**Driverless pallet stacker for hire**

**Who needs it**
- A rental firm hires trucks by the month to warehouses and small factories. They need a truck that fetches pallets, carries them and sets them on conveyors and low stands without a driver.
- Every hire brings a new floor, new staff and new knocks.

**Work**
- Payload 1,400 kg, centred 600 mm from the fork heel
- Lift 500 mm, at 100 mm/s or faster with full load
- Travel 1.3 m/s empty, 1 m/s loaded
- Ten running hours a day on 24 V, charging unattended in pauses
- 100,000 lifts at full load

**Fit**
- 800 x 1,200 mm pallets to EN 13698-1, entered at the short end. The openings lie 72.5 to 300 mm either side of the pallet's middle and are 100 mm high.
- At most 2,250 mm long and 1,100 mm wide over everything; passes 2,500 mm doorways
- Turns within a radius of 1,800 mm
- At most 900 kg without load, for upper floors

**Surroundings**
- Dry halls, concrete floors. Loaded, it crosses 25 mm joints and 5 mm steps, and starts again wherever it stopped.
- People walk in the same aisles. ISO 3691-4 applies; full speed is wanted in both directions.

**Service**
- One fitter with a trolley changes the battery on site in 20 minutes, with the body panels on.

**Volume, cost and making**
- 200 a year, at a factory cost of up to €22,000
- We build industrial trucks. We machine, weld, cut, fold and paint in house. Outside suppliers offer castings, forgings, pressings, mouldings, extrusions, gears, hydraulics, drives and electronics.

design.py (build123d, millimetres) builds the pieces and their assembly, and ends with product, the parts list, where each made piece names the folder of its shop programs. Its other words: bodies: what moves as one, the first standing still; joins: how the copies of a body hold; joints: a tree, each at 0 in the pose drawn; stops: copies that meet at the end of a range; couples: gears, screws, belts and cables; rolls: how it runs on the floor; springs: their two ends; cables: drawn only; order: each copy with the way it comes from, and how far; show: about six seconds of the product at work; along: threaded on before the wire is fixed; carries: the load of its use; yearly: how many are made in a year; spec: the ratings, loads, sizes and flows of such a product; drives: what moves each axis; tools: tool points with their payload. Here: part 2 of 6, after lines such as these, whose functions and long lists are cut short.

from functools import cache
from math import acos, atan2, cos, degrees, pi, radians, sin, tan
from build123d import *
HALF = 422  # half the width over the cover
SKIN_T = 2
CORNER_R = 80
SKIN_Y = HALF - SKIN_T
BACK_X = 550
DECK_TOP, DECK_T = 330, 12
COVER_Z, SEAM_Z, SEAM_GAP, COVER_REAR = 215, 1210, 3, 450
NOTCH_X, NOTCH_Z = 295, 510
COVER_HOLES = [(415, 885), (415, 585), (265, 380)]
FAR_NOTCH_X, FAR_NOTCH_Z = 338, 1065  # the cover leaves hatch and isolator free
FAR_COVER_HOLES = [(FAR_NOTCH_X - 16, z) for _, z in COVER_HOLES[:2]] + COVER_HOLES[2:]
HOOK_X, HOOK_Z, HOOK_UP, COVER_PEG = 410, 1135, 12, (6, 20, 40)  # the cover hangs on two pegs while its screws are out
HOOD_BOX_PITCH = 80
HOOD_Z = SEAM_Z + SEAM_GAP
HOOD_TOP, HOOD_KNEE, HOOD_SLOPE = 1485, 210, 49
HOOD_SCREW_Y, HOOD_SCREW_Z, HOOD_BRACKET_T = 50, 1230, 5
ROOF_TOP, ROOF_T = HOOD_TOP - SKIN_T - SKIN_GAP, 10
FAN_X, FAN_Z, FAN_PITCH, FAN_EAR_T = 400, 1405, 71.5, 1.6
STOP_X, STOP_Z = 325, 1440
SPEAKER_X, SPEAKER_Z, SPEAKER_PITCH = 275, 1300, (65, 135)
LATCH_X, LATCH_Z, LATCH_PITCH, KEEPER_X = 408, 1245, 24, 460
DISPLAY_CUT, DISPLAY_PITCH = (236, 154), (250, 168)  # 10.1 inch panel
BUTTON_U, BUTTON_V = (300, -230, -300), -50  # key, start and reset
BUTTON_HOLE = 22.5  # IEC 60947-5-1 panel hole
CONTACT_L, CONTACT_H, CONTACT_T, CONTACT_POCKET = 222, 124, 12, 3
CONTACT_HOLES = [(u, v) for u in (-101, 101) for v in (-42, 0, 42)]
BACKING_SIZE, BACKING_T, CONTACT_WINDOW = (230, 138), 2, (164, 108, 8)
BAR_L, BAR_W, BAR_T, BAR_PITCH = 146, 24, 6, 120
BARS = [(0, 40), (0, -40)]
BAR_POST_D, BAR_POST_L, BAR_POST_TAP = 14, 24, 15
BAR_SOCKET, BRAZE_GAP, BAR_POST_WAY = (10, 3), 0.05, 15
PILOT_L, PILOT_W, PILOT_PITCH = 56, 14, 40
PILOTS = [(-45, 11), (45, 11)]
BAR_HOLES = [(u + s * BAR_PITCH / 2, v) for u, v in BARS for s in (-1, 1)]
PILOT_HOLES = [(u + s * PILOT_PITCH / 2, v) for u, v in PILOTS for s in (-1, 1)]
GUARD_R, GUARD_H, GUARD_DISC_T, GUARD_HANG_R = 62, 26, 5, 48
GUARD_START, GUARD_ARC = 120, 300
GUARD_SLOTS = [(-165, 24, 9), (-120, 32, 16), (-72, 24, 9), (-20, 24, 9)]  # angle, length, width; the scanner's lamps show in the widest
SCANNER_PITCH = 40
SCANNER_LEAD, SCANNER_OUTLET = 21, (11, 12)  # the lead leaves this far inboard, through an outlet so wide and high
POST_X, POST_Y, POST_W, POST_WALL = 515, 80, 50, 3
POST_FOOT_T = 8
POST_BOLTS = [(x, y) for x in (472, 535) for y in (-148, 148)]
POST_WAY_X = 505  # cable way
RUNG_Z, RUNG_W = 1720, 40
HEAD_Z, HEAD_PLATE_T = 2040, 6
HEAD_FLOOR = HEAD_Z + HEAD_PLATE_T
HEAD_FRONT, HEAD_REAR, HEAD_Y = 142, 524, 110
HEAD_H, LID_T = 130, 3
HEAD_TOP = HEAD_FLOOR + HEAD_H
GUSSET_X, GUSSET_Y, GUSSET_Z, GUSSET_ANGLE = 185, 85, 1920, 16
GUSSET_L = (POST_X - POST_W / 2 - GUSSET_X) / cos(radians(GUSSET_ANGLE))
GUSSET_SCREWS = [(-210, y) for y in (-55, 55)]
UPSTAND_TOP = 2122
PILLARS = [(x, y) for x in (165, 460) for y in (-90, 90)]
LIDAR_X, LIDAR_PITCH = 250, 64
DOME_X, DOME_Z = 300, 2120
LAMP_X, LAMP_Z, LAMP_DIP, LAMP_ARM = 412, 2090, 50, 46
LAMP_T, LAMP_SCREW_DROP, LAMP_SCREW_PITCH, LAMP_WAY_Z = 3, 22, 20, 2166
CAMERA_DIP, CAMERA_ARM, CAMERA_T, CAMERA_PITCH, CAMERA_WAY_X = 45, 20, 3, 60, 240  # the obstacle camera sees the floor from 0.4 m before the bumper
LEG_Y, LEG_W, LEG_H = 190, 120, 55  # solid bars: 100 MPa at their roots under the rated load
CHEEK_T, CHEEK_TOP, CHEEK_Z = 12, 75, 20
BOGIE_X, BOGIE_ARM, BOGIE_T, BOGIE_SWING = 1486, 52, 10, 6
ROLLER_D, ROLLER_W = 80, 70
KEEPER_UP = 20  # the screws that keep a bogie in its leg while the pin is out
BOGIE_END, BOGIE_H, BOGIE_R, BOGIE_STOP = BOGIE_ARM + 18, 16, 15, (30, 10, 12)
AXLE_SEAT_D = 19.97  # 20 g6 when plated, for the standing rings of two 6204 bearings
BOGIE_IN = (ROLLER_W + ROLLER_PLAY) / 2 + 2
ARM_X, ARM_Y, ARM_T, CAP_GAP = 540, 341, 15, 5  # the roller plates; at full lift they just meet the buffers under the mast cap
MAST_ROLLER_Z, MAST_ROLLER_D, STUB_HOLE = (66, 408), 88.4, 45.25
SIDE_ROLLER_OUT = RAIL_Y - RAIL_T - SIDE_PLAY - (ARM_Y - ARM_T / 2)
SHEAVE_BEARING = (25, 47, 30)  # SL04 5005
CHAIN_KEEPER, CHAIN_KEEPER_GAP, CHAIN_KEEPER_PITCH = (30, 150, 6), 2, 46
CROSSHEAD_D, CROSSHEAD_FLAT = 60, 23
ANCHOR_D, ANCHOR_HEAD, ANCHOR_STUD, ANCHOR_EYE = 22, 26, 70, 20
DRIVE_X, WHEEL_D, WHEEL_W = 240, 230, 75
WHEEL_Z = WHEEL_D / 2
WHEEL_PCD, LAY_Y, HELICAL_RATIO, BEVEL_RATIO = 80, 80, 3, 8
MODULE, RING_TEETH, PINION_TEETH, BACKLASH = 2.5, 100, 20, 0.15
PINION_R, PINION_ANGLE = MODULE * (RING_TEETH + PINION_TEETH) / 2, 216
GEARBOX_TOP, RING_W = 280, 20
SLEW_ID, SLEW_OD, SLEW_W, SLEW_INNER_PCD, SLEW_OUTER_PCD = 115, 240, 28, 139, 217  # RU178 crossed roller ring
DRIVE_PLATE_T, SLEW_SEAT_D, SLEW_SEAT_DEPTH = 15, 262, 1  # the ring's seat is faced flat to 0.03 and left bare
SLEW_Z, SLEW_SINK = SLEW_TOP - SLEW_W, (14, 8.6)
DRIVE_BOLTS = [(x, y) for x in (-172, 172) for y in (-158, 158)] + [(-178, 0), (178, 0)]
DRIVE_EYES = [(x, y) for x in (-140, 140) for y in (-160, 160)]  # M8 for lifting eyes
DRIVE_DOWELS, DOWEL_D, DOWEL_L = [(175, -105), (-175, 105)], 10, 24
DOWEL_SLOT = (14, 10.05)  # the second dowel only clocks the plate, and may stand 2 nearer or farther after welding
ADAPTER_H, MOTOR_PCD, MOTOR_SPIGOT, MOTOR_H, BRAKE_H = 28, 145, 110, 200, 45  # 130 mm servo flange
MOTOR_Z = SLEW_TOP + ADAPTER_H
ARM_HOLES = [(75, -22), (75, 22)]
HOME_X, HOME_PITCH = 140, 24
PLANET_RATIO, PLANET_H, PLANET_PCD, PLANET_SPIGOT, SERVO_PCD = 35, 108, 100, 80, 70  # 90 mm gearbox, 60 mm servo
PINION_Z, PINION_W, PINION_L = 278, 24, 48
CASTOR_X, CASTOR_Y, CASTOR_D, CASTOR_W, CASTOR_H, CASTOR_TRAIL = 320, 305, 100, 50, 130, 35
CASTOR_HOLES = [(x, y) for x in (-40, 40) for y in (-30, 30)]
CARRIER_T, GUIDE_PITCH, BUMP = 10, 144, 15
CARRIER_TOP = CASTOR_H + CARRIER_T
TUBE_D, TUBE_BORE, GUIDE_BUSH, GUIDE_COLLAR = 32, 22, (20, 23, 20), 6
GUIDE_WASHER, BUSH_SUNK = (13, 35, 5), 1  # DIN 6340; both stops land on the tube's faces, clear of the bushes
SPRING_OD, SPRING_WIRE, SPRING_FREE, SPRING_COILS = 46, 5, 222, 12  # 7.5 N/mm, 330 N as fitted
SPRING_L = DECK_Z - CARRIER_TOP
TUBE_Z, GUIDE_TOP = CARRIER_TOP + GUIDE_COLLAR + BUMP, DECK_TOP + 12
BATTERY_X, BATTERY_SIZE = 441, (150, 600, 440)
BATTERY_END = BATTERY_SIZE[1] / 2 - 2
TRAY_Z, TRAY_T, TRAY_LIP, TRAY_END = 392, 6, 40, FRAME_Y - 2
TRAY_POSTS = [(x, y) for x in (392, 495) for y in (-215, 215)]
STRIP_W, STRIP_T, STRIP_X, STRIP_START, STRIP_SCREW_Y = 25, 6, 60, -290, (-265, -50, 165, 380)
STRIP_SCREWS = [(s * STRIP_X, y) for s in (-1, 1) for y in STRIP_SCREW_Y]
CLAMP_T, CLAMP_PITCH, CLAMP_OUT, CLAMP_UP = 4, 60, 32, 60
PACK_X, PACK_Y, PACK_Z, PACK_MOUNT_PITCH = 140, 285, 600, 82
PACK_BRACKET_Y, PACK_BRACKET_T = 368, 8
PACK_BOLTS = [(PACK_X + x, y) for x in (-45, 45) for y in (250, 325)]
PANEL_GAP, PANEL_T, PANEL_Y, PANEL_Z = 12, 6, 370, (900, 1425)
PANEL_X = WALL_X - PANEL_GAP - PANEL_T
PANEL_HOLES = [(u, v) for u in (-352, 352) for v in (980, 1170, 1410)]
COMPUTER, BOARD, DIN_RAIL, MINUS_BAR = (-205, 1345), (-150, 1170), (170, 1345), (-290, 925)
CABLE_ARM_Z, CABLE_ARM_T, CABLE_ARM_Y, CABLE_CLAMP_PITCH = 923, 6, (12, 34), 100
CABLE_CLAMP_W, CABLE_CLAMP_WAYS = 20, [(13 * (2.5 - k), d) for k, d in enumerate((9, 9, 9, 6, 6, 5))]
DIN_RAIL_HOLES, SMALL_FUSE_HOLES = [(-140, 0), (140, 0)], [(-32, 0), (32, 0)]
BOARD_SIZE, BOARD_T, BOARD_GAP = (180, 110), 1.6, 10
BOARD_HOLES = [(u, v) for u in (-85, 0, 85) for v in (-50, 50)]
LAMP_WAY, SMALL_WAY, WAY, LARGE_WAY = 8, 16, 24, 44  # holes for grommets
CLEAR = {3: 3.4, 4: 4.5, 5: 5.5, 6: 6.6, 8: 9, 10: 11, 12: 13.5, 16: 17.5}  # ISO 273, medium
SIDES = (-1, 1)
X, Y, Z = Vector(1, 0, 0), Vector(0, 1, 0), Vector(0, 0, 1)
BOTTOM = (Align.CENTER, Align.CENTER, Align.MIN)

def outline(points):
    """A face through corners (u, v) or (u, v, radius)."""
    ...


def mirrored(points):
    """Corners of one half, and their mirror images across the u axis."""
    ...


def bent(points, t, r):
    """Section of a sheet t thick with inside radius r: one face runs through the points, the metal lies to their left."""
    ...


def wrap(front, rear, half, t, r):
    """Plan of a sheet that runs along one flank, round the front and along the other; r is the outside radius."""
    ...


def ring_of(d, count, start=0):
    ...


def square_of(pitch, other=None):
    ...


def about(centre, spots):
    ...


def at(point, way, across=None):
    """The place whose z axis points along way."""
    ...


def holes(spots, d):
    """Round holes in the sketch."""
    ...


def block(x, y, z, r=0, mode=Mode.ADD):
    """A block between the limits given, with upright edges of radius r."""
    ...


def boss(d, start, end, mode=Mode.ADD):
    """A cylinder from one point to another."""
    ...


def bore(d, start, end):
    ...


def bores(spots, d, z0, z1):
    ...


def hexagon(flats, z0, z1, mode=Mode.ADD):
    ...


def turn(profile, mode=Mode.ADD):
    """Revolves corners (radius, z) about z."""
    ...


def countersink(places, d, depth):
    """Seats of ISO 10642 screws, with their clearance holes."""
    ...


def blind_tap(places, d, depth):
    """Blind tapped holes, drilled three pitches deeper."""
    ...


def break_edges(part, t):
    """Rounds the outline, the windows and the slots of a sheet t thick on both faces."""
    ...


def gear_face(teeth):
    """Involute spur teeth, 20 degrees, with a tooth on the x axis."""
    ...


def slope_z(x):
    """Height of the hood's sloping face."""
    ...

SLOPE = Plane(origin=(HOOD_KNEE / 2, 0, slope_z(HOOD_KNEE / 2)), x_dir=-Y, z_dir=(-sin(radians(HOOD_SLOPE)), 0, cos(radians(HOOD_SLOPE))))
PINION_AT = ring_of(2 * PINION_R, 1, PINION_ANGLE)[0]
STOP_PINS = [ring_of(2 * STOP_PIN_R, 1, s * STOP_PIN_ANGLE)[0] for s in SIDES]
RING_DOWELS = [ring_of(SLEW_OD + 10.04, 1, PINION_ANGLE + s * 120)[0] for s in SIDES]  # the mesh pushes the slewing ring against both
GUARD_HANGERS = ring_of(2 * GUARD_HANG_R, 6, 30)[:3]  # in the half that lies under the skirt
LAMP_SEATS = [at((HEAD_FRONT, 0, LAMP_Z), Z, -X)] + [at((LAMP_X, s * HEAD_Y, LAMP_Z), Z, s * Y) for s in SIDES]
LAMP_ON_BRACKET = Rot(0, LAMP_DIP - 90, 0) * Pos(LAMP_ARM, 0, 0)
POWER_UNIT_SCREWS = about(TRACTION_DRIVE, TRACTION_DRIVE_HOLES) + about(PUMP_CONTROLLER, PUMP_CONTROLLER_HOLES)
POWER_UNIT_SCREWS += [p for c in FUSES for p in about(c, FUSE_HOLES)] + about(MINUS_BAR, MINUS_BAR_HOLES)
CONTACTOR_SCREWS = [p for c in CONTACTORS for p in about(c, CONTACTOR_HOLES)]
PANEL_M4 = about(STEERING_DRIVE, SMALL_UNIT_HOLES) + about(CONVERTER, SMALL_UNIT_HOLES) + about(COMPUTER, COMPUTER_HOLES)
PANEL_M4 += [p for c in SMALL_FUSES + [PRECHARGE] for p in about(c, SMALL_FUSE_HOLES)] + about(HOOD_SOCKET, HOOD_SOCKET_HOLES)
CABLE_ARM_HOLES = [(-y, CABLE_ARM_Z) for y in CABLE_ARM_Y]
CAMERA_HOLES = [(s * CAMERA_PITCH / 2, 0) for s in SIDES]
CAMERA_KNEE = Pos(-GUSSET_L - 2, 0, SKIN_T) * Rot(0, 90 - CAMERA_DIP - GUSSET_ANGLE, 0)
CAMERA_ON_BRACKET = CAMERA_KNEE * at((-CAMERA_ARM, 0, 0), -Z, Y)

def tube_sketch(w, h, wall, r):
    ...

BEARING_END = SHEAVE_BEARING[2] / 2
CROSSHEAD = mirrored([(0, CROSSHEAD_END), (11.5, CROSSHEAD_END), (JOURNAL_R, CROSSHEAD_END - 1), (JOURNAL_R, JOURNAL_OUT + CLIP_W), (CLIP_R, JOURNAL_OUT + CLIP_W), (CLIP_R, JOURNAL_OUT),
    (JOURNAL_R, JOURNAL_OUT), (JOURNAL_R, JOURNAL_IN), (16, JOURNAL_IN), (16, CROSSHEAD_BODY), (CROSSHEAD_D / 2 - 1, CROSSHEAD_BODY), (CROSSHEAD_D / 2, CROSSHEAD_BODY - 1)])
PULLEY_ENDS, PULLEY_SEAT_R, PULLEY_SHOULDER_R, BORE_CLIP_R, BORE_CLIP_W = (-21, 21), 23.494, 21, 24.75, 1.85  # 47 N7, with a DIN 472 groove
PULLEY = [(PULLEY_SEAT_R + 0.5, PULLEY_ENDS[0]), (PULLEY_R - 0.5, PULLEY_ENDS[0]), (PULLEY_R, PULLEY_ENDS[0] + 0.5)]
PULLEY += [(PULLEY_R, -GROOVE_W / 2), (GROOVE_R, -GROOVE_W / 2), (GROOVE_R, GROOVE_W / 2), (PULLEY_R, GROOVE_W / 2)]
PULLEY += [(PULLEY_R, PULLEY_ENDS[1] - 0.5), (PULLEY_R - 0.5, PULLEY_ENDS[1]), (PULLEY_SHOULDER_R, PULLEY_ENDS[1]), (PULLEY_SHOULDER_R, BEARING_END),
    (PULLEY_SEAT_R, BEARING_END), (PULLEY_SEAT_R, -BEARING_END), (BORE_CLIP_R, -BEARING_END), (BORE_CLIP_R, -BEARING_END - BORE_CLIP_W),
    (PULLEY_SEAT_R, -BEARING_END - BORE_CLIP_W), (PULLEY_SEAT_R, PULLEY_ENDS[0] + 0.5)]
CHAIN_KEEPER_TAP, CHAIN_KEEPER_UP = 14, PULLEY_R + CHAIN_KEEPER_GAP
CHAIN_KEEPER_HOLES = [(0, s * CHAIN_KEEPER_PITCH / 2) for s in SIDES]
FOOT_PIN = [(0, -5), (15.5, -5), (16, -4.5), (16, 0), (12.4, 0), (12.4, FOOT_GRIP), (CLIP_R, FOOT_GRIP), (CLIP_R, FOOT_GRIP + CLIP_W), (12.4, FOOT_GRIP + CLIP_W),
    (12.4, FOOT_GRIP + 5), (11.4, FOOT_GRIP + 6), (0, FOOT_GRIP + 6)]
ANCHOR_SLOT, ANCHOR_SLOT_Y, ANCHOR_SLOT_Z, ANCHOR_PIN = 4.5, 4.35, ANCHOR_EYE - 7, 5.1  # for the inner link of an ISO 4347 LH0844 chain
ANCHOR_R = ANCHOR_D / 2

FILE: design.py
ANCHOR = [(0, -ANCHOR_STUD), (6.5, -ANCHOR_STUD), (8, 1.5 - ANCHOR_STUD), (8, 0), (ANCHOR_R - 1, 0), (ANCHOR_R, 1), (ANCHOR_R, ANCHOR_HEAD - 0.5), (ANCHOR_R - 0.5, ANCHOR_HEAD),
    (0, ANCHOR_HEAD)]


def make_crosshead():
    """Sits on the rod and carries both pulleys"""
    r = CROSSHEAD_D / 2
    with BuildPart() as head:
        turn(CROSSHEAD)
        for s in SIDES:
            block((-r, r), sorted((s * r, s * CROSSHEAD_FLAT)), (-40, 40), mode=Mode.SUBTRACT)
        blind_tap([at((0, CROSSHEAD_FLAT, z), Y) for _, z in CHAIN_KEEPER_HOLES], 6, CHAIN_KEEPER_TAP)
        bore(25, (0, -r, 0), (0, r, 0))
        bore(8, (0, 0, 0), (r, 0, 0))
    return head.part


def make_pulley():
    """For an LH0844 leaf chain; its roller bearing takes 15 kN"""
    with BuildPart() as pulley:
        turn(PULLEY)
    return pulley.part


def make_chain_keeper():
    """Lies close over both pulleys, so that a slack chain stays in its groove"""
    with BuildPart() as keeper:
        with BuildSketch():
            RectangleRounded(*CHAIN_KEEPER[:2], 5)
            holes(CHAIN_KEEPER_HOLES, CLEAR[6])
        extrude(amount=CHAIN_KEEPER[2])
    return keeper.part


def make_foot_pin():
    with BuildPart() as pin:
        turn(FOOT_PIN)
    return pin.part


def make_chain_anchor():
    """Forked M16 stud that levels a chain"""
    with BuildPart() as anchor:
        turn(ANCHOR)
        for y in (-ANCHOR_SLOT_Y, ANCHOR_SLOT_Y):
            block((-ANCHOR_D, ANCHOR_D), (y - ANCHOR_SLOT / 2, y + ANCHOR_SLOT / 2), (ANCHOR_SLOT_Z, ANCHOR_HEAD), mode=Mode.SUBTRACT)
        bore(ANCHOR_PIN, (0, -ANCHOR_D, ANCHOR_EYE), (0, ANCHOR_D, ANCHOR_EYE))
    return anchor.part


# ================================================================ Bogies
AXLE_END, PIN_END, PIN_SEAT, SEAT_W = BOGIE_IN + BOGIE_T - 0.5, LEG_W / 2, (LEG_W - CHEEK_T) / 2, 6.4
AXLE = mirrored([(0, AXLE_END), (7.5, AXLE_END), (8.025, AXLE_END - 1.5), (8.025, BOGIE_IN), (9.5, BOGIE_IN), (AXLE_SEAT_D / 2, BOGIE_IN - 0.5)])
BOGIE_PIN = mirrored([(0, PIN_END), (9, PIN_END), (9.975, PIN_END - 1), (9.975, PIN_SEAT + SEAT_W / 2), (9, PIN_SEAT + SEAT_W / 2), (9, PIN_SEAT - SEAT_W / 2),
    (9.975, PIN_SEAT - SEAT_W / 2)])


def make_bogie_plate():
    end, h, r = BOGIE_END, BOGIE_H, BOGIE_R
    with BuildPart() as plate:
        with BuildSketch(Plane.XZ):
            add(outline([(-end, -h, r), (0, -21, 60), (end, -h, r), (end, h, r), (30, h, 10), (12, 33, 10), (-12, 33, 10), (-30, h, 10), (-end, h, r)]))
            holes([(0, 0)], 23)
            holes([(s * BOGIE_ARM, 0) for s in SIDES], 16)
            holes([(0, KEEPER_UP)], 11)
        extrude(amount=BOGIE_T / 2, both=True)
    return plate.part


def make_roller_axle():
    with BuildPart() as axle:  # pressed into both bogie plates
        turn(AXLE)
    return axle.part


def make_bogie_pin():
    with BuildPart() as pin:
        turn(BOGIE_PIN)
    return pin.part


# ================================================================ Castor suspension
GUIDE_R, GUIDE_L, GUIDE_FOOT, GUIDE_STUD, TUBE_L = 9.9, GUIDE_TOP - CARRIER_TOP, 27, 23, GUIDE_TOP - TUBE_Z
M12_RELIEF, M8_RELIEF = (4.7, 3.15), (3, 2.15)  # DIN 76: radius, width
GUIDE_PIN = [(0, -GUIDE_FOOT), (4.9, -GUIDE_FOOT), (6, 1.1 - GUIDE_FOOT), (6, 0), (14.5, 0), (15, 0.5), (15, GUIDE_COLLAR - 0.5), (14.5, GUIDE_COLLAR),
    (GUIDE_R, GUIDE_COLLAR), (GUIDE_R, GUIDE_L - 1), (9, GUIDE_L), (M12_RELIEF[0], GUIDE_L), (M12_RELIEF[0], GUIDE_L + M12_RELIEF[1]), (6, GUIDE_L + M12_RELIEF[1]),
    (6, GUIDE_L + GUIDE_STUD - 1.1), (4.9, GUIDE_L + GUIDE_STUD), (0, GUIDE_L + GUIDE_STUD)]
BUSH_DEPTH = GUIDE_BUSH[2] + BUSH_SUNK
BUSH_CONE = 0.3  # the upper seat ends in the drill's cone
BUSH_SEAT = [(GUIDE_BUSH[1] / 2 + 0.5, 0), (GUIDE_BUSH[1] / 2, 0.5), (GUIDE_BUSH[1] / 2, BUSH_DEPTH), (TUBE_BORE / 2, BUSH_DEPTH)]  # radius, depth


def make_castor_carrier():
    with BuildPart() as carrier:
        with BuildSketch():
            SlotOverall(GUIDE_PITCH + 48, 92)
            holes(CASTOR_HOLES, CLEAR[8])
            holes([(s * GUIDE_PITCH / 2, 0) for s in SIDES], CLEAR[12])
        extrude(amount=CARRIER_T)
    return carrier.part


def make_guide_pin():
    """Its collar is the bump stop; the nut on its top holds the spring's preload and the ride height."""
    with BuildPart() as pin:
        turn(GUIDE_PIN)
    return pin.part


def make_guide_tube():
    """Long enough that a step in the floor doesn't jam the pin; each pair is welded to the deck's top on a jig, and its upper seats are then reamed H7."""
    upper = BUSH_SEAT[:-1] + [(TUBE_BORE / 2, BUSH_DEPTH + BUSH_CONE)]
    with BuildPart() as tube:
        turn([(TUBE_D / 2, 0), *BUSH_SEAT, *[(r, TUBE_L - z) for r, z in reversed(upper)], (TUBE_D / 2, TUBE_L)])
    return tube.part


def make_castor_spring():
    with BuildPart() as spring:
        turn([(SPRING_OD / 2 - SPRING_WIRE, 0), (SPRING_OD / 2, 0), (SPRING_OD / 2, SPRING_L), (SPRING_OD / 2 - SPRING_WIRE, SPRING_L)])
    return spring.part


# ================================================================ Steered drive
INNER_HOLES, OUTER_HOLES, MOTOR_HOLES = ring_of(SLEW_INNER_PCD, 12), ring_of(SLEW_OUTER_PCD, 12, PINION_ANGLE + 15), ring_of(MOTOR_PCD, 4, 45)
PLANET_HOLES, SERVO_HOLES = ring_of(PLANET_PCD, 4, 45), ring_of(SERVO_PCD, 4, 45)
HOME_HOLES = [(HOME_X, s * HOME_PITCH / 2) for s in SIDES]
DOWEL_SLOT_AT = Pos(*DRIVE_DOWELS[1]) * Rot(0, 0, degrees(atan2(*DRIVE_DOWELS[1][::-1])))  # along the line of both dowels

RING_HUB_R, RING_H, PINION_HUB_R, PINION_BORE, KEY_W, KEYWAY_TO = 85, SLEW_Z - GEARBOX_TOP, 19, 22, 6, 13.8  # DIN 6885 keyway for a 22 shaft
ADAPTER_R, ADAPTER_BORE_R, ADAPTER_PILOT, ADAPTER_SEAT, ADAPTER_SINK = 87, 45, 5, 7, (15, 13)
ADAPTER = [(ADAPTER_BORE_R, -ADAPTER_PILOT), (SLEW_ID / 2 - 1, -ADAPTER_PILOT), (SLEW_ID / 2 - 0.03, 1 - ADAPTER_PILOT), (SLEW_ID / 2 - 0.03, 0), (ADAPTER_R - 0.5, 0),
    (ADAPTER_R, 0.5), (ADAPTER_R, ADAPTER_H - 0.5),
           (ADAPTER_R - 0.5, ADAPTER_H), (MOTOR_SPIGOT / 2 + 0.5, ADAPTER_H), (MOTOR_SPIGOT / 2, ADAPTER_H - 0.5), (MOTOR_SPIGOT / 2, ADAPTER_H - ADAPTER_SEAT),
               (ADAPTER_BORE_R, ADAPTER_H - ADAPTER_SEAT)]


def make_drive_plate(machined=True):
    """The slewing ring's seat, the dowel holes and the dowel slot are milled into the cut blank"""
    with BuildPart() as plate:
        with BuildSketch():
            RectangleRounded(400, 368, 26)
            holes([(0, 0)], 182)
            holes(OUTER_HOLES + DRIVE_EYES, 8)
            holes(DRIVE_BOLTS, CLEAR[12])
            holes(STOP_PINS, 12)
            holes(HOME_HOLES, 3)
            holes([PINION_AT], PLANET_SPIGOT)
            holes(about(PINION_AT, ring_of(PLANET_PCD, 4, 45 + PINION_ANGLE)), 6)
        extrude(amount=DRIVE_PLATE_T)
        if machined:
            bores([(0, 0)], SLEW_SEAT_D, 0, SLEW_SEAT_DEPTH)
            bores(DRIVE_DOWELS[:1] + RING_DOWELS, DOWEL_D, 0, DRIVE_PLATE_T)
            with BuildSketch():
                with Locations(DOWEL_SLOT_AT):
                    SlotOverall(*DOWEL_SLOT)
            extrude(amount=DRIVE_PLATE_T, mode=Mode.SUBTRACT)
    return plate.part


def make_ring_gear():
    with BuildPart() as gear:
        extrude(gear_face(RING_TEETH), amount=RING_W, dir=Z)
        boss(2 * RING_HUB_R, (0, 0, RING_W), (0, 0, RING_H))
        r, top = SLEW_ID / 2, RING_H
        turn([(0, 0), (r + 1, 0), (r, 1), (r, top - 1), (r + 1, top), (0, top)], Mode.SUBTRACT)
        bores(INNER_HOLES, CLEAR[8], 0, top)
    return gear.part


def make_pinion():
    with BuildPart() as pinion:
        extrude(gear_face(PINION_TEETH), amount=PINION_W, dir=Z)
        turn([(0, PINION_W), (PINION_HUB_R, PINION_W), (PINION_HUB_R, PINION_L - 1), (PINION_HUB_R - 1, PINION_L), (0, PINION_L)])
        turn([(0, 0), (PINION_BORE / 2, 0), (PINION_BORE / 2, PINION_L - 0.5), (PINION_BORE / 2 + 0.5, PINION_L), (0, PINION_L)], Mode.SUBTRACT)
        block((0, KEYWAY_TO), (-KEY_W / 2, KEY_W / 2), (0, PINION_L), mode=Mode.SUBTRACT)
    return pinion.part


def make_motor_adapter():
    """Clamps the slewing ring to the gearbox and seats a 130 mm servo flange."""
    with BuildPart() as adapter:
        turn(ADAPTER)
        bores(INNER_HOLES, CLEAR[8], 0, ADAPTER_H)
        bores(INNER_HOLES, ADAPTER_SINK[0], ADAPTER_H - ADAPTER_SINK[1], ADAPTER_H)
        bores(MOTOR_HOLES, 8, 0, ADAPTER_H)
        bores(ARM_HOLES, 8, 0, ADAPTER_H)
    return adapter.part


def make_stop_arm():
    """Passes over the home switch, and meets a stop sleeve 2 degrees past each end of the range."""
    with BuildPart() as arm:
        with BuildSketch():
            add(outline(mirrored([(66, 33, 4), (88, 33, 10), (114, 12, 20), (152, 12, 5)])))
            holes(ARM_HOLES, CLEAR[8])
        extrude(amount=6)
    return arm.part


# ================================================================ Battery, power pack and panel mounts
TRAY_POST_H, TRAY_POST_R, TRAY_STUD, TRAY_TAP, TRAY_FLATS = TRAY_Z - DECK_TOP, 11, 13, 15, (19, 14)
TRAY_POST = [(0, -TRAY_STUD), (3.2, -TRAY_STUD), (4, 0.8 - TRAY_STUD), (4, -M8_RELIEF[1]), (M8_RELIEF[0], -M8_RELIEF[1]), (M8_RELIEF[0], 0), (TRAY_POST_R - 0.5, 0),
    (TRAY_POST_R, 0.5), (TRAY_POST_R, TRAY_POST_H), (0, TRAY_POST_H)]


def make_tray_post():
    h = TRAY_POST_H
    with BuildPart() as post:
        turn(TRAY_POST)
        turn([(0, h), (3, h), (3, h - TRAY_TAP), (2.5, h - TRAY_TAP), (2.5, h - TRAY_TAP - 3), (0, h - TRAY_TAP - 4.5)], Mode.SUBTRACT)
        for s in SIDES:  # spanner flats
            block((-12, 12), sorted((s * TRAY_FLATS[0] / 2, s * 12)), (h - TRAY_FLATS[1], h), mode=Mode.SUBTRACT)
    return post.part


def make_battery_tray():
    """The battery slides in sideways between its long lip and the bulkhead, up to the end lip; the other end lies on the window's sill."""
    long, r = BATTERY_SIZE[0] / 2, 6
    lip, start = long + TRAY_T + 5, r + 4 - BATTERY_END
    with BuildPart() as tray:
        extrude(Plane.XZ.offset(-start) * bent([(-lip, TRAY_LIP), (-lip, 0), (long, 0)], TRAY_T, r), amount=TRAY_END - start, dir=Y)
        extrude(Plane.YZ * bent([(-BATTERY_END - TRAY_T, TRAY_LIP), (-BATTERY_END - TRAY_T, 0), (start, 0)], TRAY_T, r), amount=long - 15, both=True)
        countersink([Pos(x - BATTERY_X, y, TRAY_T) for x, y in TRAY_POSTS], 6, TRAY_T + 1)
        bores(STRIP_SCREWS, 4, 0, TRAY_T)
        bores([(s * CLAMP_PITCH / 2, BATTERY_END + CLAMP_OUT) for s in SIDES], 8, 0, TRAY_T)
    return tray.part


def make_slide_strip():
    """The battery slides on two of them with about 110 N."""
    with BuildPart() as strip:
        block((-STRIP_W / 2, STRIP_W / 2), (STRIP_START, TRAY_END), (0, STRIP_T))
        countersink([Pos(0, y, STRIP_T) for y in STRIP_SCREW_Y], 4, STRIP_T + 1)
    return strip.part


def make_battery_clamp():
    """Goes in with the battery, and is screwed to the tray through the hatch."""
    with BuildPart() as clamp:
        extrude(Plane.YZ * bent([(0, CLAMP_UP + 16), (0, 0), (CLAMP_OUT + 16, 0)], CLAMP_T, 5), amount=CLAMP_PITCH / 2 + 14, both=True)
        bores([(s * CLAMP_PITCH / 2, CLAMP_OUT) for s in SIDES], CLEAR[8], 0, CLAMP_T)
        for s in SIDES:
            bore(CLEAR[8], (s * CLAMP_PITCH / 2, 0, CLAMP_UP), (s * CLAMP_PITCH / 2, CLAMP_T, CLAMP_UP))
    return clamp.part


def make_pack_bracket():
    up = PACK_Z - DECK_TOP
    with BuildPart() as bracket:
        extrude(Plane.YZ.offset(PACK_X) * bent([(230, 0), (PACK_BRACKET_Y, 0), (PACK_BRACKET_Y, up + 28)], PACK_BRACKET_T, 12), amount=64, both=True)
        bores(PACK_BOLTS, CLEAR[8], 0, PACK_BRACKET_T)
        for s in SIDES:
            x = PACK_X + s * PACK_MOUNT_PITCH / 2
            bore(CLEAR[10], (x, PACK_BRACKET_Y - PACK_BRACKET_T, up), (x, PACK_BRACKET_Y, up))
    return bracket.part


def make_panel():
    """Carries the electrics and spreads the drives' heat."""
    with BuildPart() as panel:
        with BuildSketch():
            add(outline([(-PANEL_Y, PANEL_Z[0], 8), (PANEL_Y, PANEL_Z[0], 8), (PANEL_Y, PANEL_Z[1], 8), (-PANEL_Y, PANEL_Z[1], 8)]))
            holes(PANEL_HOLES, CLEAR[6])
            holes(POWER_UNIT_SCREWS + CONTACTOR_SCREWS + CABLE_ARM_HOLES, 5)
            holes(PANEL_M4 + about(DIN_RAIL, DIN_RAIL_HOLES), 4)
            holes(about(BOARD, BOARD_HOLES), 3)
        extrude(amount=-PANEL_T)
    return panel.part


def make_cable_arm():
    """Holds the steered drive's leads over the steering axis, so that their slack loop takes up the steering and no terminal feels it."""
    back, end = -CABLE_CLAMP_W / 2 - CABLE_ARM_T, DRIVE_X - CABLE_CLAMP_PITCH / 2 - 10
    with BuildPart() as arm:
        extrude(bent([(end, back), (PANEL_X, back), (PANEL_X, CABLE_ARM_Y[1] + 12)], CABLE_ARM_T, 6), amount=20, both=True)
        for y in CABLE_ARM_Y:
            bore(CLEAR[5], (PANEL_X - CABLE_ARM_T, y, 0), (PANEL_X, y, 0))
        for s in SIDES:
            bore(5, (DRIVE_X + s * CABLE_CLAMP_PITCH / 2, back, 0), (DRIVE_X + s * CABLE_CLAMP_PITCH / 2, back + CABLE_ARM_T, 0))
    return arm.part


def make_io_board():
    with BuildPart() as board:
        with BuildSketch():
            Rectangle(*BOARD_SIZE)
            holes(BOARD_HOLES, 3.2)
        extrude(amount=BOARD_T)
    return board.part


# ================================================================ Charging contacts
def make_contact_plate():
    with BuildPart() as plate:
        with BuildSketch():
            RectangleRounded(CONTACT_L, CONTACT_H, 7)
            holes(CONTACT_HOLES, CLEAR[5])
            holes(BAR_HOLES, CLEAR[6])
            holes(BARS, BAR_POST_WAY)
            holes(PILOT_HOLES, CLEAR[3])
        extrude(amount=CONTACT_T)
        with BuildSketch(Plane.XY.offset(CONTACT_T)):
            with Locations(*BARS):
                RectangleRounded(BAR_L + 1, BAR_W + 1, 3.5)
            with Locations(*PILOTS):
                RectangleRounded(PILOT_L + 1, PILOT_W + 1, 3.5)
        extrude(amount=-CONTACT_POCKET, mode=Mode.SUBTRACT)
        bores(CONTACT_HOLES, 10, CONTACT_T - 5, CONTACT_T)
    return plate.part


def make_contact_backing():
    with BuildPart() as backing:
        with BuildSketch():
            RectangleRounded(*BACKING_SIZE, 4)
            RectangleRounded(*CONTACT_WINDOW, mode=Mode.SUBTRACT)
            holes(CONTACT_HOLES, CLEAR[5])
        extrude(amount=-BACKING_T)
    return backing.part


BAR_NOTCH, PILOT_NOTCH = (-10, 26, 4), (26, 3.5)  # place, length, depth


def make_contact_bar():
    u, long, deep = BAR_NOTCH
    with BuildPart() as bar:
        block((-BAR_L / 2, BAR_L / 2), (-BAR_W / 2, BAR_W / 2), (0, BAR_T), 3)
        block((u - long / 2, u + long / 2), (-BAR_W, deep - BAR_W / 2), (0, BAR_T), 3.5, Mode.SUBTRACT)
        countersink([Pos(s * BAR_PITCH / 2, 0, BAR_T) for s in SIDES], 6, BAR_T + 1)
        bores([(0, 0)], BAR_SOCKET[0], 0, BAR_SOCKET[1])
    return bar.part


BAR_SPIGOT_R, BAR_SPIGOT_L = BAR_SOCKET[0] / 2 - BRAZE_GAP, BAR_SOCKET[1] - 2 * BRAZE_GAP
BAR_POST = [(0, -BAR_SPIGOT_L), (BAR_SPIGOT_R - 0.5, -BAR_SPIGOT_L), (BAR_SPIGOT_R, 0.5 - BAR_SPIGOT_L), (BAR_SPIGOT_R, 0), (BAR_POST_D / 2, 0), (BAR_POST_D / 2, BAR_POST_L),
    (0, BAR_POST_L)]


def make_contact_post():
    """Silver-brazed into its bar; the cable's lug is screwed to its end, so no contact pressure passes through the laminate"""
    with BuildPart() as post:
        turn(BAR_POST)
        blind_tap([Pos(0, 0, BAR_POST_L)], 6, BAR_POST_TAP)
    return post.part


def make_pilot_contact():
    with BuildPart() as pilot:
        block((-PILOT_L / 2, PILOT_L / 2), (-PILOT_W / 2, PILOT_W / 2), (0, BAR_T), 3)
        block((-PILOT_NOTCH[0] / 2, PILOT_NOTCH[0] / 2), (-PILOT_W - 2, PILOT_NOTCH[1] - PILOT_W / 2), (0, BAR_T), 3.5, Mode.SUBTRACT)
        countersink([Pos(s * PILOT_PITCH / 2, 0, BAR_T) for s in SIDES], 3, BAR_T + 1)
    return pilot.part


# ================================================================ Scanner guards
SCANNER_HOLES = square_of(SCANNER_PITCH)

def make_guard_disc():
    """Screwed under the skirt, and holds its scanner out at the corner; y points inboard."""
    with BuildPart() as disc:
        with BuildSketch():
            Circle(GUARD_R)
            holes(GUARD_HANGERS, 5)
            holes([(0, SCANNER_LEAD)], SMALL_WAY)
        extrude(amount=-GUARD_DISC_T)
        countersink([Pos(*p) for p in SCANNER_HOLES], 3, GUARD_DISC_T + 1)
    return disc.part


def make_guard_ring():
    """Rolled round the scanner, open toward the body, with slots for its lamps."""
    with BuildPart() as ring:
        with BuildSketch(Plane.XZ.rotated((0, 0, GUARD_START))):
            with Locations((GUARD_R - SKIN_T / 2, 0)):
                Rectangle(SKIN_T, GUARD_H)
        revolve(axis=Axis.Z, revolution_arc=GUARD_ARC)
        for angle, long, wide in GUARD_SLOTS:
            with BuildSketch(Plane.YZ.rotated((0, 0, angle))):
                SlotOverall(long, wide)
            extrude(amount=GUARD_R + 1, mode=Mode.SUBTRACT)
    return ring.part


# ================================================================ Cover and hood
def make_cover(deburred=True):
    with BuildPart() as cover:
        extrude(Plane.XY.offset(COVER_Z) * wrap(0, COVER_REAR, HALF, SKIN_T, CORNER_R), amount=SEAM_Z - COVER_Z)
        with BuildSketch(Plane.XZ):
            add(outline([(NOTCH_X, COVER_Z - 10), (BACK_X, COVER_Z - 10), (BACK_X, NOTCH_Z + 100), (COVER_REAR, NOTCH_Z + 100), (COVER_REAR, NOTCH_Z, 80),
                (NOTCH_X, NOTCH_Z, 22)]))
            with Locations(*COVER_HOLES):
                SlotOverall(18, 7)
        extrude(amount=HALF, mode=Mode.SUBTRACT)
        with BuildSketch(Plane.XZ):  # far flank
            add(outline([(NOTCH_X, COVER_Z - 10), (BACK_X, COVER_Z - 10), (BACK_X, FAR_NOTCH_Z), (FAR_NOTCH_X, FAR_NOTCH_Z, 22), (FAR_NOTCH_X, NOTCH_Z, 20),
                (NOTCH_X, NOTCH_Z, 22)]))
            with Locations(*FAR_COVER_HOLES):
                SlotOverall(18, 7)
        extrude(amount=-HALF, mode=Mode.SUBTRACT)
        if deburred:
            break_edges(cover.part, SKIN_T)
    return cover.part


def make_cover_peg():
    """Welded to the cover along its upper half; it drops into the hook of a frame side"""
    with BuildPart() as peg:
        Box(*COVER_PEG, align=BOTTOM)
    return peg.part


def make_hood_bracket():
    """Stands up from the cover and takes the hood's two front screws"""
    with BuildPart() as bracket:
        with BuildSketch(Plane.YZ):
            with Locations((0, SEAM_Z - 5)):
                RectangleRounded(2 * HOOD_SCREW_Y + 60, 74, 5)
            holes([(s * HOOD_SCREW_Y, HOOD_SCREW_Z) for s in SIDES], 5)
        extrude(amount=HOOD_BRACKET_T)
    return bracket.part


def make_hood_wall(deburred=True):
    above = HOOD_TOP + 20
    with BuildPart() as wall:
        extrude(Plane.XY.offset(HOOD_Z) * wrap(0, COVER_REAR, HALF, SKIN_T, CORNER_R), amount=HOOD_TOP + 10 - HOOD_Z)
        flank = [(CORNER_R, slope_z(CORNER_R)), (HOOD_KNEE, HOOD_TOP, 2 * SKIN_T), (BACK_X, HOOD_TOP), (BACK_X, above), (CORNER_R, above)]
        extrude(Plane.XZ * outline(flank), amount=HALF, both=True, mode=Mode.SUBTRACT)
        block((-10, 10), (CORNER_R - HALF, HALF - CORNER_R), (slope_z(SKIN_T), above), mode=Mode.SUBTRACT)
        for s in SIDES:  # round each corner the edge climbs with the slope, square to the sheet
            sections = []
            for angle in range(0, 91, 10):
                out, z = Vector(-cos(radians(angle)), s * sin(radians(angle))), slope_z(CORNER_R - (CORNER_R - SKIN_T) * cos(radians(angle)))
                plane = Plane(origin=(CORNER_R, s * (HALF - CORNER_R), 0), x_dir=out, z_dir=out.cross(Z))
                sections.append(plane * outline([(CORNER_R - 10, z), (CORNER_R + 10, z), (CORNER_R + 10, above), (CORNER_R - 10, above)]))
            loft(sections, mode=Mode.SUBTRACT)
        with BuildSketch(Plane.XZ):
            for spots, d in (([(FAN_X, FAN_Z)], 76), (about((FAN_X, FAN_Z), square_of(FAN_PITCH)), CLEAR[4]), ([(STOP_X, STOP_Z)], BUTTON_HOLE),
                ([(LATCH_X + s * LATCH_PITCH / 2, LATCH_Z) for s in SIDES], CLEAR[4])):
                with Locations(*spots):
                    Circle(d / 2)
        extrude(amount=HALF, both=True, mode=Mode.SUBTRACT)
        with BuildSketch(Plane.XZ):  # speaker rosette
            with Locations((SPEAKER_X, SPEAKER_Z)):
                Circle(4)
                with Locations(*square_of(*SPEAKER_PITCH)):
                    Circle(CLEAR[4] / 2)
                for r, start, span, wide in ((34, 35, 55, 8), (18, 11, 38, 7)):
                    for k in range(4):
                        SlotArc(Edge.make_circle(r, start_angle=start + 90 * k, end_angle=start + span + 90 * k), wide)
        extrude(amount=HALF, mode=Mode.SUBTRACT)
        for s in SIDES:
            bore(CLEAR[5], (0, s * HOOD_SCREW_Y, HOOD_SCREW_Z), (SKIN_T, s * HOOD_SCREW_Y, HOOD_SCREW_Z))
            bore(CLEAR[4], (SPEAKER_X + s * HOOD_BOX_PITCH / 2, SKIN_Y, SPEAKER_Z), (SPEAKER_X + s * HOOD_BOX_PITCH / 2, HALF, SPEAKER_Z))
        if deburred:
            break_edges(wall.part, SKIN_T)
    return wall.part


def make_hood_top(deburred=True):
    r, lean = CORNER_R - SKIN_T, cos(radians(HOOD_SLOPE))
    corner_v = (CORNER_R - HOOD_KNEE / 2) / lean
    with BuildPart() as top:
        extrude(Plane.XZ * bent([(COVER_REAR, HOOD_TOP), (HOOD_KNEE, HOOD_TOP), (SKIN_T, slope_z(SKIN_T))], SKIN_T, SKIN_T), amount=SKIN_Y, both=True)
        with BuildSketch(SLOPE):
            for s in SIDES:
                with Locations((s * (HALF - CORNER_R), corner_v)):
                    Rectangle(2 * r, 2 * r / lean, align=(Align.MIN if s > 0 else Align.MAX, Align.MAX))
                    Ellipse(r, r / lean, mode=Mode.SUBTRACT)
            RectangleRounded(*DISPLAY_CUT, 3)
            with Locations(*square_of(*DISPLAY_PITCH)):
                Circle(CLEAR[4] / 2)
            with Locations(*[(u, BUTTON_V) for u in BUTTON_U]):
                Circle(BUTTON_HOLE / 2)
        extrude(amount=-SKIN_T, mode=Mode.SUBTRACT)
        if deburred:
            break_edges(top.part, SKIN_T)
    return top.part


# ================================================================ Post and head
POST_Z = ROOF_TOP + POST_FOOT_T
POST_R = 6


def make_post_foot(deburred=True):
    with BuildPart() as foot:
        with BuildSketch():
            add(outline(mirrored([(456, 168, 8), (BACK_X, 168, 8)])))
            holes(POST_BOLTS, CLEAR[10])
            holes([(POST_X, s * POST_Y) for s in SIDES], POST_W - 2 * POST_WALL)
        extrude(amount=POST_FOOT_T)
        if deburred:
            break_edges(foot.part, POST_FOOT_T)
    return foot.part


def make_post():
    with BuildPart() as post:
        extrude(tube_sketch(POST_W, POST_W, POST_WALL, POST_R), amount=HEAD_Z - POST_Z)
    return post.part


def make_rung():
    with BuildPart() as rung:
        extrude(Plane.XZ * tube_sketch(RUNG_W, RUNG_W, POST_WALL, POST_R), amount=POST_Y - POST_W / 2, both=True)
    return rung.part


def make_head_plate(deburred=True):
    with BuildPart() as plate:
        with BuildSketch():
            add(outline(mirrored([(HEAD_FRONT, HEAD_Y, 4), (POST_X + POST_W / 2, HEAD_Y, 4)])))
            holes([(POST_WAY_X, s * POST_Y) for s in SIDES], WAY)
            holes(PILLARS, 5)
            holes([(CAMERA_WAY_X, 0)], SMALL_WAY)
            holes([(LAMP_X - 45, s * 30) for s in SIDES], 4)  # lamp terminals
        extrude(amount=HEAD_PLATE_T)
        if deburred:
            break_edges(plate.part, HEAD_PLATE_T)
    return plate.part


def make_head_gusset(deburred=True):
    """The folded wedge under the head; built with its floor along x."""
    a, long, high, edge = radians(GUSSET_ANGLE), GUSSET_L, HEAD_Z - GUSSET_Z, 6
    rear = edge * tan(a)
    with BuildPart() as gusset:
        extrude(Plane.YZ * bent([(-GUSSET_Y, 2 * high), (-GUSSET_Y, 0), (GUSSET_Y, 0), (GUSSET_Y, 2 * high)], SKIN_T, SKIN_T), amount=-long - 50, dir=X)
        side = [(-rear, 0), (-rear, edge), (-high * sin(a), high * cos(a)), (-long, (high - long * sin(a)) / cos(a)), (-long, 0)]
        extrude(Plane.XZ * outline(side), amount=GUSSET_Y, both=True, mode=Mode.INTERSECT)
        bores(GUSSET_SCREWS, CLEAR[4], 0, SKIN_T)
        if deburred:
            break_edges(gusset.part, SKIN_T)
    return gusset.part


def make_camera_bracket():
    """Lies on the wedge's floor and dips the obstacle camera out of its mouth"""
    tip, knee = (CAMERA_KNEE * Pos(-CAMERA_ARM - 16, 0, 0)).position, CAMERA_KNEE.position
    with BuildPart() as bracket:
        extrude(Plane.XZ * bent([(tip.X, tip.Z), (knee.X, knee.Z), (GUSSET_SCREWS[0][0] + 12, knee.Z)], CAMERA_T, CAMERA_T), amount=66, both=True)
        bores(GUSSET_SCREWS, 4, SKIN_T, SKIN_T + CAMERA_T)
        for spots, d in ((CAMERA_HOLES, CLEAR[4]), ([(0, 0)], SMALL_WAY)):
            with Locations(*[CAMERA_ON_BRACKET * Pos(u, v) for u, v in spots]):
                Hole(d / 2, CAMERA_T + 1)
    return bracket.part


def make_head_upstand():
    """Guards the back of the head."""
    with BuildPart() as upstand:
        extrude(Plane.YZ * outline([(-HEAD_Y, HEAD_FLOOR), (HEAD_Y, HEAD_FLOOR), (HEAD_Y, UPSTAND_TOP, 6), (-HEAD_Y, UPSTAND_TOP, 6)]), amount=HEAD_PLATE_T)
    return upstand.part


def head_holes():
    """For the antennas and lamps."""
    bore(16.5, (DOME_X, -HEAD_Y, DOME_Z), (DOME_X, HEAD_Y, DOME_Z))
    for seat in LAMP_SEATS:
        with Locations(*[seat * at((0, s * LAMP_SCREW_PITCH / 2, -LAMP_SCREW_DROP), X) for s in SIDES]):
            Hole(CLEAR[4] / 2, SKIN_T + 1)
        with Locations(seat * at((0, 0, LAMP_WAY_Z - LAMP_Z), X)):
            Hole(LAMP_WAY / 2, SKIN_T + 1)


def make_head_wall(deburred=True):
    """The head's front, near flank and back."""
    with BuildPart() as wall:
        plan = bent([(HEAD_FRONT, HEAD_Y - SKIN_T), (HEAD_FRONT, -HEAD_Y), (HEAD_REAR, -HEAD_Y), (HEAD_REAR, HEAD_Y - SKIN_T)], SKIN_T, SKIN_T)
        extrude(Plane.XY.offset(HEAD_FLOOR) * plan, amount=HEAD_H)
        head_holes()
        if deburred:
            break_edges(wall.part, SKIN_T)
    return wall.part


def make_head_side(deburred=True):
    with BuildPart() as side:
        block((HEAD_FRONT, HEAD_REAR), (HEAD_Y - SKIN_T, HEAD_Y), (HEAD_FLOOR, HEAD_TOP))
        head_holes()
        if deburred:
            break_edges(side.part, SKIN_T)
    return side.part


def make_head_lid(deburred=True):
    with BuildPart() as lid:
        with BuildSketch():
            add(outline(mirrored([(HEAD_FRONT, HEAD_Y, 4), (HEAD_REAR, HEAD_Y, 4)])))
            holes(PILLARS + about((LIDAR_X, 0), square_of(LIDAR_PITCH)), CLEAR[5])
            holes([(LIDAR_X, 0)], 50)
        extrude(amount=LID_T)
        if deburred:
            break_edges(lid.part, LID_T)
    return lid.part


def make_lamp_bracket():
    """Dips a line lamp toward the floor; the head's wall is x = 0."""
    rise, arm = radians(90 - LAMP_DIP), LAMP_ARM + 14
    with BuildPart() as bracket:
        extrude(Plane.XZ * bent([(arm * cos(rise), arm * sin(rise)), (0, 0), (0, -LAMP_SCREW_DROP - 9)], LAMP_T, LAMP_T), amount=18, both=True)
        with Locations(LAMP_ON_BRACKET):
            Hole(CLEAR[8] / 2, LAMP_T + 1)
        for s in SIDES:
            bore(CLEAR[4], (0, s * LAMP_SCREW_PITCH / 2, -LAMP_SCREW_DROP), (LAMP_T, s * LAMP_SCREW_PITCH / 2, -LAMP_SCREW_DROP))
    return bracket.part


# ================================================================ Standard parts
CAP_HEAD = {3: (5.5, 2.5), 4: (7, 3), 5: (8.5, 4), 6: (10, 5), 8: (13, 6), 10: (16, 8), 12: (18, 10)}  # across, key
BUTTON_HEAD = {3: (5.7, 1.65, 2), 4: (7.6, 2.2, 2.5), 5: (9.5, 2.75, 3), 6: (10.5, 3.3, 4)}  # across, high, key
NUT = {3: (5.5, 2.4), 4: (7, 3.2), 6: (10, 5.2), 8: (13, 6.8), 12: (18, 10.8), 16: (24, 14.8)}  # flats, high
THIN_NUT = {8: (13, 4), 12: (18, 6), 16: (24, 8), 18: (24, 4), 22: (27, 5)}
LOCK_NUT_H = {4: 5, 6: 7, 8: 9.2, 12: 14.4}
WASHER = {5: (5.3, 10, 1), 6: (6.4, 12, 1.6)}


def shank(d, length):
    return [(0, -length), (0.4 * d, -length), (d / 2, 0.1 * d - length)]


@cache
def make_cap_screw(d, length):
    head, key = CAP_HEAD[d]
    with BuildPart() as screw:
        turn(shank(d, length) + [(d / 2, 0), (head / 2, 0), (head / 2, 0.9 * d), (head / 2 - 0.1 * d, d), (0, d)])
        hexagon(key, 0.45 * d, d, Mode.SUBTRACT)
    return screw.part


@cache
def make_button_screw(d, length):
    head, high, key = BUTTON_HEAD[d]
    with BuildPart() as screw:
        turn(shank(d, length) + [(d / 2, 0), (head / 2, 0), (head / 2, 0.15 * high), (0.4 * head, 0.65 * high), (0.25 * head, high), (0, high)])
        hexagon(key, 0.35 * high, high, Mode.SUBTRACT)
    return screw.part


@cache
def make_sunk_screw(d, length):
    with BuildPart() as screw:
        turn(shank(d, length) + [(d / 2, -0.62 * d), (1.12 * d, 0), (0, 0)])
        hexagon(BUTTON_HEAD[d][2], -0.4 * d, 0, Mode.SUBTRACT)
    return screw.part


@cache
def make_set_screw(d, length):
    with BuildPart() as screw:
        turn(shank(d, length) + [(d / 2, 0), (0, 0)])
        hexagon(d / 2, -0.6 * d, 0, Mode.SUBTRACT)
    return screw.part


@cache
def make_nut(d, thin=False, locking=False):
    flats, high = (THIN_NUT if thin else NUT)[d]
    with BuildPart() as nut:
        hexagon(flats, 0, high)
        if locking:
            boss(0.94 * flats, (0, 0, high), (0, 0, LOCK_NUT_H[d]))
        bore(d, (0, 0, 0), (0, 0, 2 * d))
    return nut.part


@cache
def make_ring(inside, outside, high):
    """A washer, shim, spacer, plain bush or bearing ring."""
    with BuildPart() as ring:
        turn([(inside / 2, 0), (outside / 2, 0), (outside / 2, high), (inside / 2, high)])
    return ring.part


@cache
def make_dowel(d, length):
    with BuildPart() as dowel:
        turn([(0, 0), (0.4 * d, 0), (d / 2, 0.1 * d), (d / 2, length - 0.1 * d), (0.4 * d, length), (0, length)])
    return dowel.part


@cache
def make_circlip():
    """DIN 471 for a 25 shaft."""
    with BuildPart() as clip:
        turn([(11.95, 0), (15, 0), (15, 1.2), (11.95, 1.2)])
        block((0, 16), (-2, 2), (0, 2), mode=Mode.SUBTRACT)
    return clip.part


@cache
def make_bore_circlip():
    """DIN 472 for a 47 bore."""
    with BuildPart() as clip:
        turn([(20.5, 0), (BORE_CLIP_R, 0), (BORE_CLIP_R, 1.75), (20.5, 1.75)])
        block((0, 26), (-4, 4), (0, 2), mode=Mode.SUBTRACT)
    return clip.part


@cache
def make_thumb_screw():
    with BuildPart() as screw:
        turn(shank(6, 10) + [(3, 0), (6, 0), (6, 10), (12, 10), (12, 15, 1), (0, 15)])
    return screw.part


@cache
def make_e_clip():
    """DIN 6799 for a groove of 4."""
    with BuildPart() as clip:
        turn([(2, 0), (4.5, 0), (4.5, 0.7), (2, 0.7)])
        block((0, 5), (-1.7, 1.7), (0, 1), mode=Mode.SUBTRACT)
    return clip.part


CHAIN_PIN_GRIP = ANCHOR_D + 0.3


@cache
def make_chain_pin():
    r, grip = ANCHOR_PIN / 2 - 0.01, CHAIN_PIN_GRIP
    with BuildPart() as pin:
        turn([(0, -1.5), (4, -1.5), (4, 0), (r, 0), (r, grip), (2, grip), (2, grip + 0.75), (r, grip + 0.75), (r, grip + 2), (2, grip + 2.5), (0, grip + 2.5)])
    return pin.part


@cache
def make_standoff(d, length, stud):
    with BuildPart() as post:
        hexagon({3: 5.5, 5: 8, 6: 10}[d], 0, length)
        boss(d, (0, 0, -stud), (0, 0, 0))
        bores([(0, 0)], d, length - min(12, length - 2), length)
    return post.part


# ================================================================ Bought units: wheels
def make_load_roller():
    w, r = ROLLER_W / 2, ROLLER_D / 2
    with BuildPart() as roller:
        turn(mirrored([(20, w - 14), (23.494, w - 14), (23.494, w), (r - 3, w), (r, w - 3, 3)]))
    return roller.part


def make_castor_top():
    with BuildPart() as top:
        block((-52, 52), (-42, 42), (CASTOR_H - 6, CASTOR_H), 8)
        turn([(0, CASTOR_H - 6), (12, CASTOR_H - 6), (12, CASTOR_H - 18), (18, CASTOR_H - 18), (18, CASTOR_H - 22), (0, CASTOR_H - 22)])
        bores(CASTOR_HOLES, CLEAR[8], CASTOR_H - 6, CASTOR_H)
    return top.part


def make_castor_fork():
    inner, crown, axle = CASTOR_W / 2 + 1, CASTOR_H - 17.95, CASTOR_D / 2
    with BuildPart() as fork:
        boss(76, (0, 0, crown), (0, 0, CASTOR_H - 6.05))
        for s in SIDES:
            side = outline([(-20, crown + 2), (CASTOR_TRAIL - 22, axle - 14, 12), (CASTOR_TRAIL + 18, axle - 14, 12), (22, crown + 2)])
            extrude(Plane.XZ.offset(s * (inner + 2.5)) * side, amount=2.5, both=True)
        boss(15, (CASTOR_TRAIL, -inner - 8, axle), (CASTOR_TRAIL, inner + 8, axle))
        bores([(0, 0)], 24.1, crown, CASTOR_H)
    return fork.part


def make_castor_wheel():
    w, r = CASTOR_W / 2, CASTOR_D / 2
    with BuildPart() as wheel:
        turn(mirrored([(7.55, w + 0.9), (14, w + 0.9), (16, w - 6), (34, w - 6), (37, w), (r, w, 6)]))
    return wheel.part


WHEEL_HOLES = ring_of(WHEEL_PCD, 5, 90)


def make_drive_wheel():
    """z points to the gearbox."""
    w, r = WHEEL_W / 2, WHEEL_D / 2
    with BuildPart() as wheel:
        turn([(22.5, -7), (80, -7, 5), (86, -w), (r, -w, 7), (r, w, 7), (86, w), (80, 5, 5), (22.5, 5)])
        bores(WHEEL_HOLES, CLEAR[12], -7, 5)
    return wheel.part


def make_mast_roller_stub():
    """Welded into its plate while it is bare; a screw in its end sets the side roller."""
    t = ARM_T
    with BuildPart() as stub:
        turn([(0, 2), (22, 2), (22.5, 2.5), (22.5, t), (29.5, t), (29.5, t + 9), (22.52, t + 9), (22.52, t + 36), (21.5, t + 37), (0, t + 37)])
        hexagon(5, 2, 8, Mode.SUBTRACT)
    return stub.part


def make_mast_roller_inner():
    """Pressed on its stub when the carriage is coated; the side roller in its nose runs on the channel's web."""
    t = ARM_T
    with BuildPart() as inner:
        turn([(22.5, t + 9), (29.5, t + 9), (29.5, t + 10.4), (26, t + 10.4), (26, t + 40.6), (29, t + 40.6), (29, t + 42), (10, t + 42), (10, SIDE_ROLLER_OUT), (0, SIDE_ROLLER_OUT),
            (0, t + 38), (22.5, t + 38)])
    return inner.part


def make_mast_roller_ring():
    low, high = ARM_T + 10.5, ARM_T + 40.5
    with BuildPart() as ring:
        turn([(26.02, low), (MAST_ROLLER_D / 2, low, 3), (MAST_ROLLER_D / 2, high, 3), (26.02, high)])
    return ring.part


def make_sheave_inner():
    r = SHEAVE_BEARING[0] / 2
    with BuildPart() as ring:
        turn(mirrored([(r, BEARING_END), (17, BEARING_END), (17, 11), (19, 11)]))
    return ring.part


def make_sheave_outer():
    r = SHEAVE_BEARING[1] / 2
    with BuildPart() as ring:
        turn(mirrored([(19.02, 11.02), (17.5, 11.02), (17.5, BEARING_END), (r, BEARING_END)]))
    return ring.part


# ================================================================ Bought units: traction and steering
HELICAL_Z, INPUT_R, CROWN_R = (243, 259), LAY_Y / (1 + HELICAL_RATIO), 72
BRAKE_Z = MOTOR_Z + MOTOR_H
ENCODER_Z = BRAKE_Z + BRAKE_H
BRAKE_HOLES, ENCODER_HOLES = ring_of(96, 3, 90), ring_of(66, 2)
TERMINAL_TOP = MOTOR_Z + 180


def make_gearbox_case():
    """Helical and bevel stage; its gears are drawn at their pitch sizes."""
    head, pinion = WHEEL_D + 6, CROWN_R / BEVEL_RATIO
    with BuildPart() as case:
        boss(170, (0, 0, head), (0, 0, GEARBOX_TOP))
        boss(138, (0, LAY_Y, head), (0, LAY_Y, GEARBOX_TOP - 6))
        boss(SLEW_ID - 0.04, (0, 0, GEARBOX_TOP), (0, 0, SLEW_Z + 14))
        block((-42, 42), (46, 120), (WHEEL_Z, head), 14)
        boss(168, (0, 46, WHEEL_Z), (0, 120, WHEEL_Z))
        boss(96, (0, 22, WHEEL_Z), (0, 46, WHEEL_Z))
        for u, v in ring_of(150, 8, 22.5):  # cover bolts
            boss(12, (u, 120, WHEEL_Z + v), (u, 125, WHEEL_Z + v))
        bore(45.1, (0, 22, WHEEL_Z), (0, 112.1, WHEEL_Z))
        bore(2 * CROWN_R + 6, (0, LAY_Y - 14, WHEEL_Z), (0, LAY_Y + 24, WHEEL_Z))
        bores([(0, LAY_Y)], 2 * pinion + 0.1, WHEEL_Z + CROWN_R - 10, HELICAL_Z[1] + 4.1)
        bores([(0, LAY_Y)], 2 * (LAY_Y - INPUT_R) + 6, HELICAL_Z[0] - 0.1, HELICAL_Z[1] + 0.1)
        bores([(0, 0)], 2 * INPUT_R + 6, HELICAL_Z[0] - 0.1, HELICAL_Z[1] + 0.1)
        bores([(0, 0)], 36.1, HELICAL_Z[1], SLEW_Z + 14)
        bores(INNER_HOLES, 8, GEARBOX_TOP - 16, GEARBOX_TOP)
    return case.part


def make_gearbox_output():
    """z points from the wheel's middle to the gearbox."""
    face = LAY_Y + CROWN_R / BEVEL_RATIO + 0.1
    with BuildPart() as shaft:
        turn([(0, -6), (21.5, -6), (22.48, -5), (22.48, 5), (55, 5), (55, 21.9), (22.5, 21.9), (22.5, face), (CROWN_R, face), (CROWN_R, face + 14.8), (22.5, face + 14.8),
            (22.5, 112), (0, 112)])
        bores(WHEEL_HOLES, 12, 5, 22)
    return shaft.part


def make_gearbox_layshaft():
    pinion, wheel = CROWN_R / BEVEL_RATIO, LAY_Y - INPUT_R - 0.05
    with BuildPart() as shaft:
        turn([(0, WHEEL_Z + CROWN_R - 14), (pinion, WHEEL_Z + CROWN_R - 14), (pinion, HELICAL_Z[0]), (wheel, HELICAL_Z[0]), (wheel, HELICAL_Z[1]), (pinion, HELICAL_Z[1]),
            (pinion, HELICAL_Z[1] + 4), (0, HELICAL_Z[1] + 4)])
    return shaft.part


def keyed_bore(d, key, z0, z1):
    bores([(0, 0)], d, z0, z1)
    block((0, d / 2 + 0.47 * key), (-key / 2, key / 2), (z0, z1), mode=Mode.SUBTRACT)


def shaft_key(d, key, z0, z1):
    block((0, d / 2 + 0.41 * key), (0.01 - key / 2, key / 2 - 0.01), (z0, z1))


def make_gearbox_input():
    with BuildPart() as sleeve:
        turn([(0, HELICAL_Z[0]), (INPUT_R - 0.05, HELICAL_Z[0]), (INPUT_R - 0.05, HELICAL_Z[1]), (18, HELICAL_Z[1]), (18, MOTOR_Z - 14), (0, MOTOR_Z - 14)])
        keyed_bore(22, 6, MOTOR_Z - 58, MOTOR_Z)
    return sleeve.part


def make_slewing_inner():
    with BuildPart() as ring:
        turn([(SLEW_ID / 2, 0), (88, 0), (88, 8), (94, 14), (88, 20), (88, SLEW_W), (SLEW_ID / 2, SLEW_W)])
        bores(INNER_HOLES, CLEAR[8], 0, SLEW_W)
        bores(INNER_HOLES, SLEW_SINK[0], 0, SLEW_SINK[1])
    return ring.part


def make_slewing_outer():
    with BuildPart() as ring:
        turn([(88.05, 0), (SLEW_OD / 2, 0), (SLEW_OD / 2, SLEW_W), (88.05, SLEW_W), (88.05, 20), (94.05, 14), (88.05, 8)])
        bores(OUTER_HOLES, CLEAR[8], 0, SLEW_W)
        bores(OUTER_HOLES, SLEW_SINK[0], 0, SLEW_SINK[1])
    return ring.part
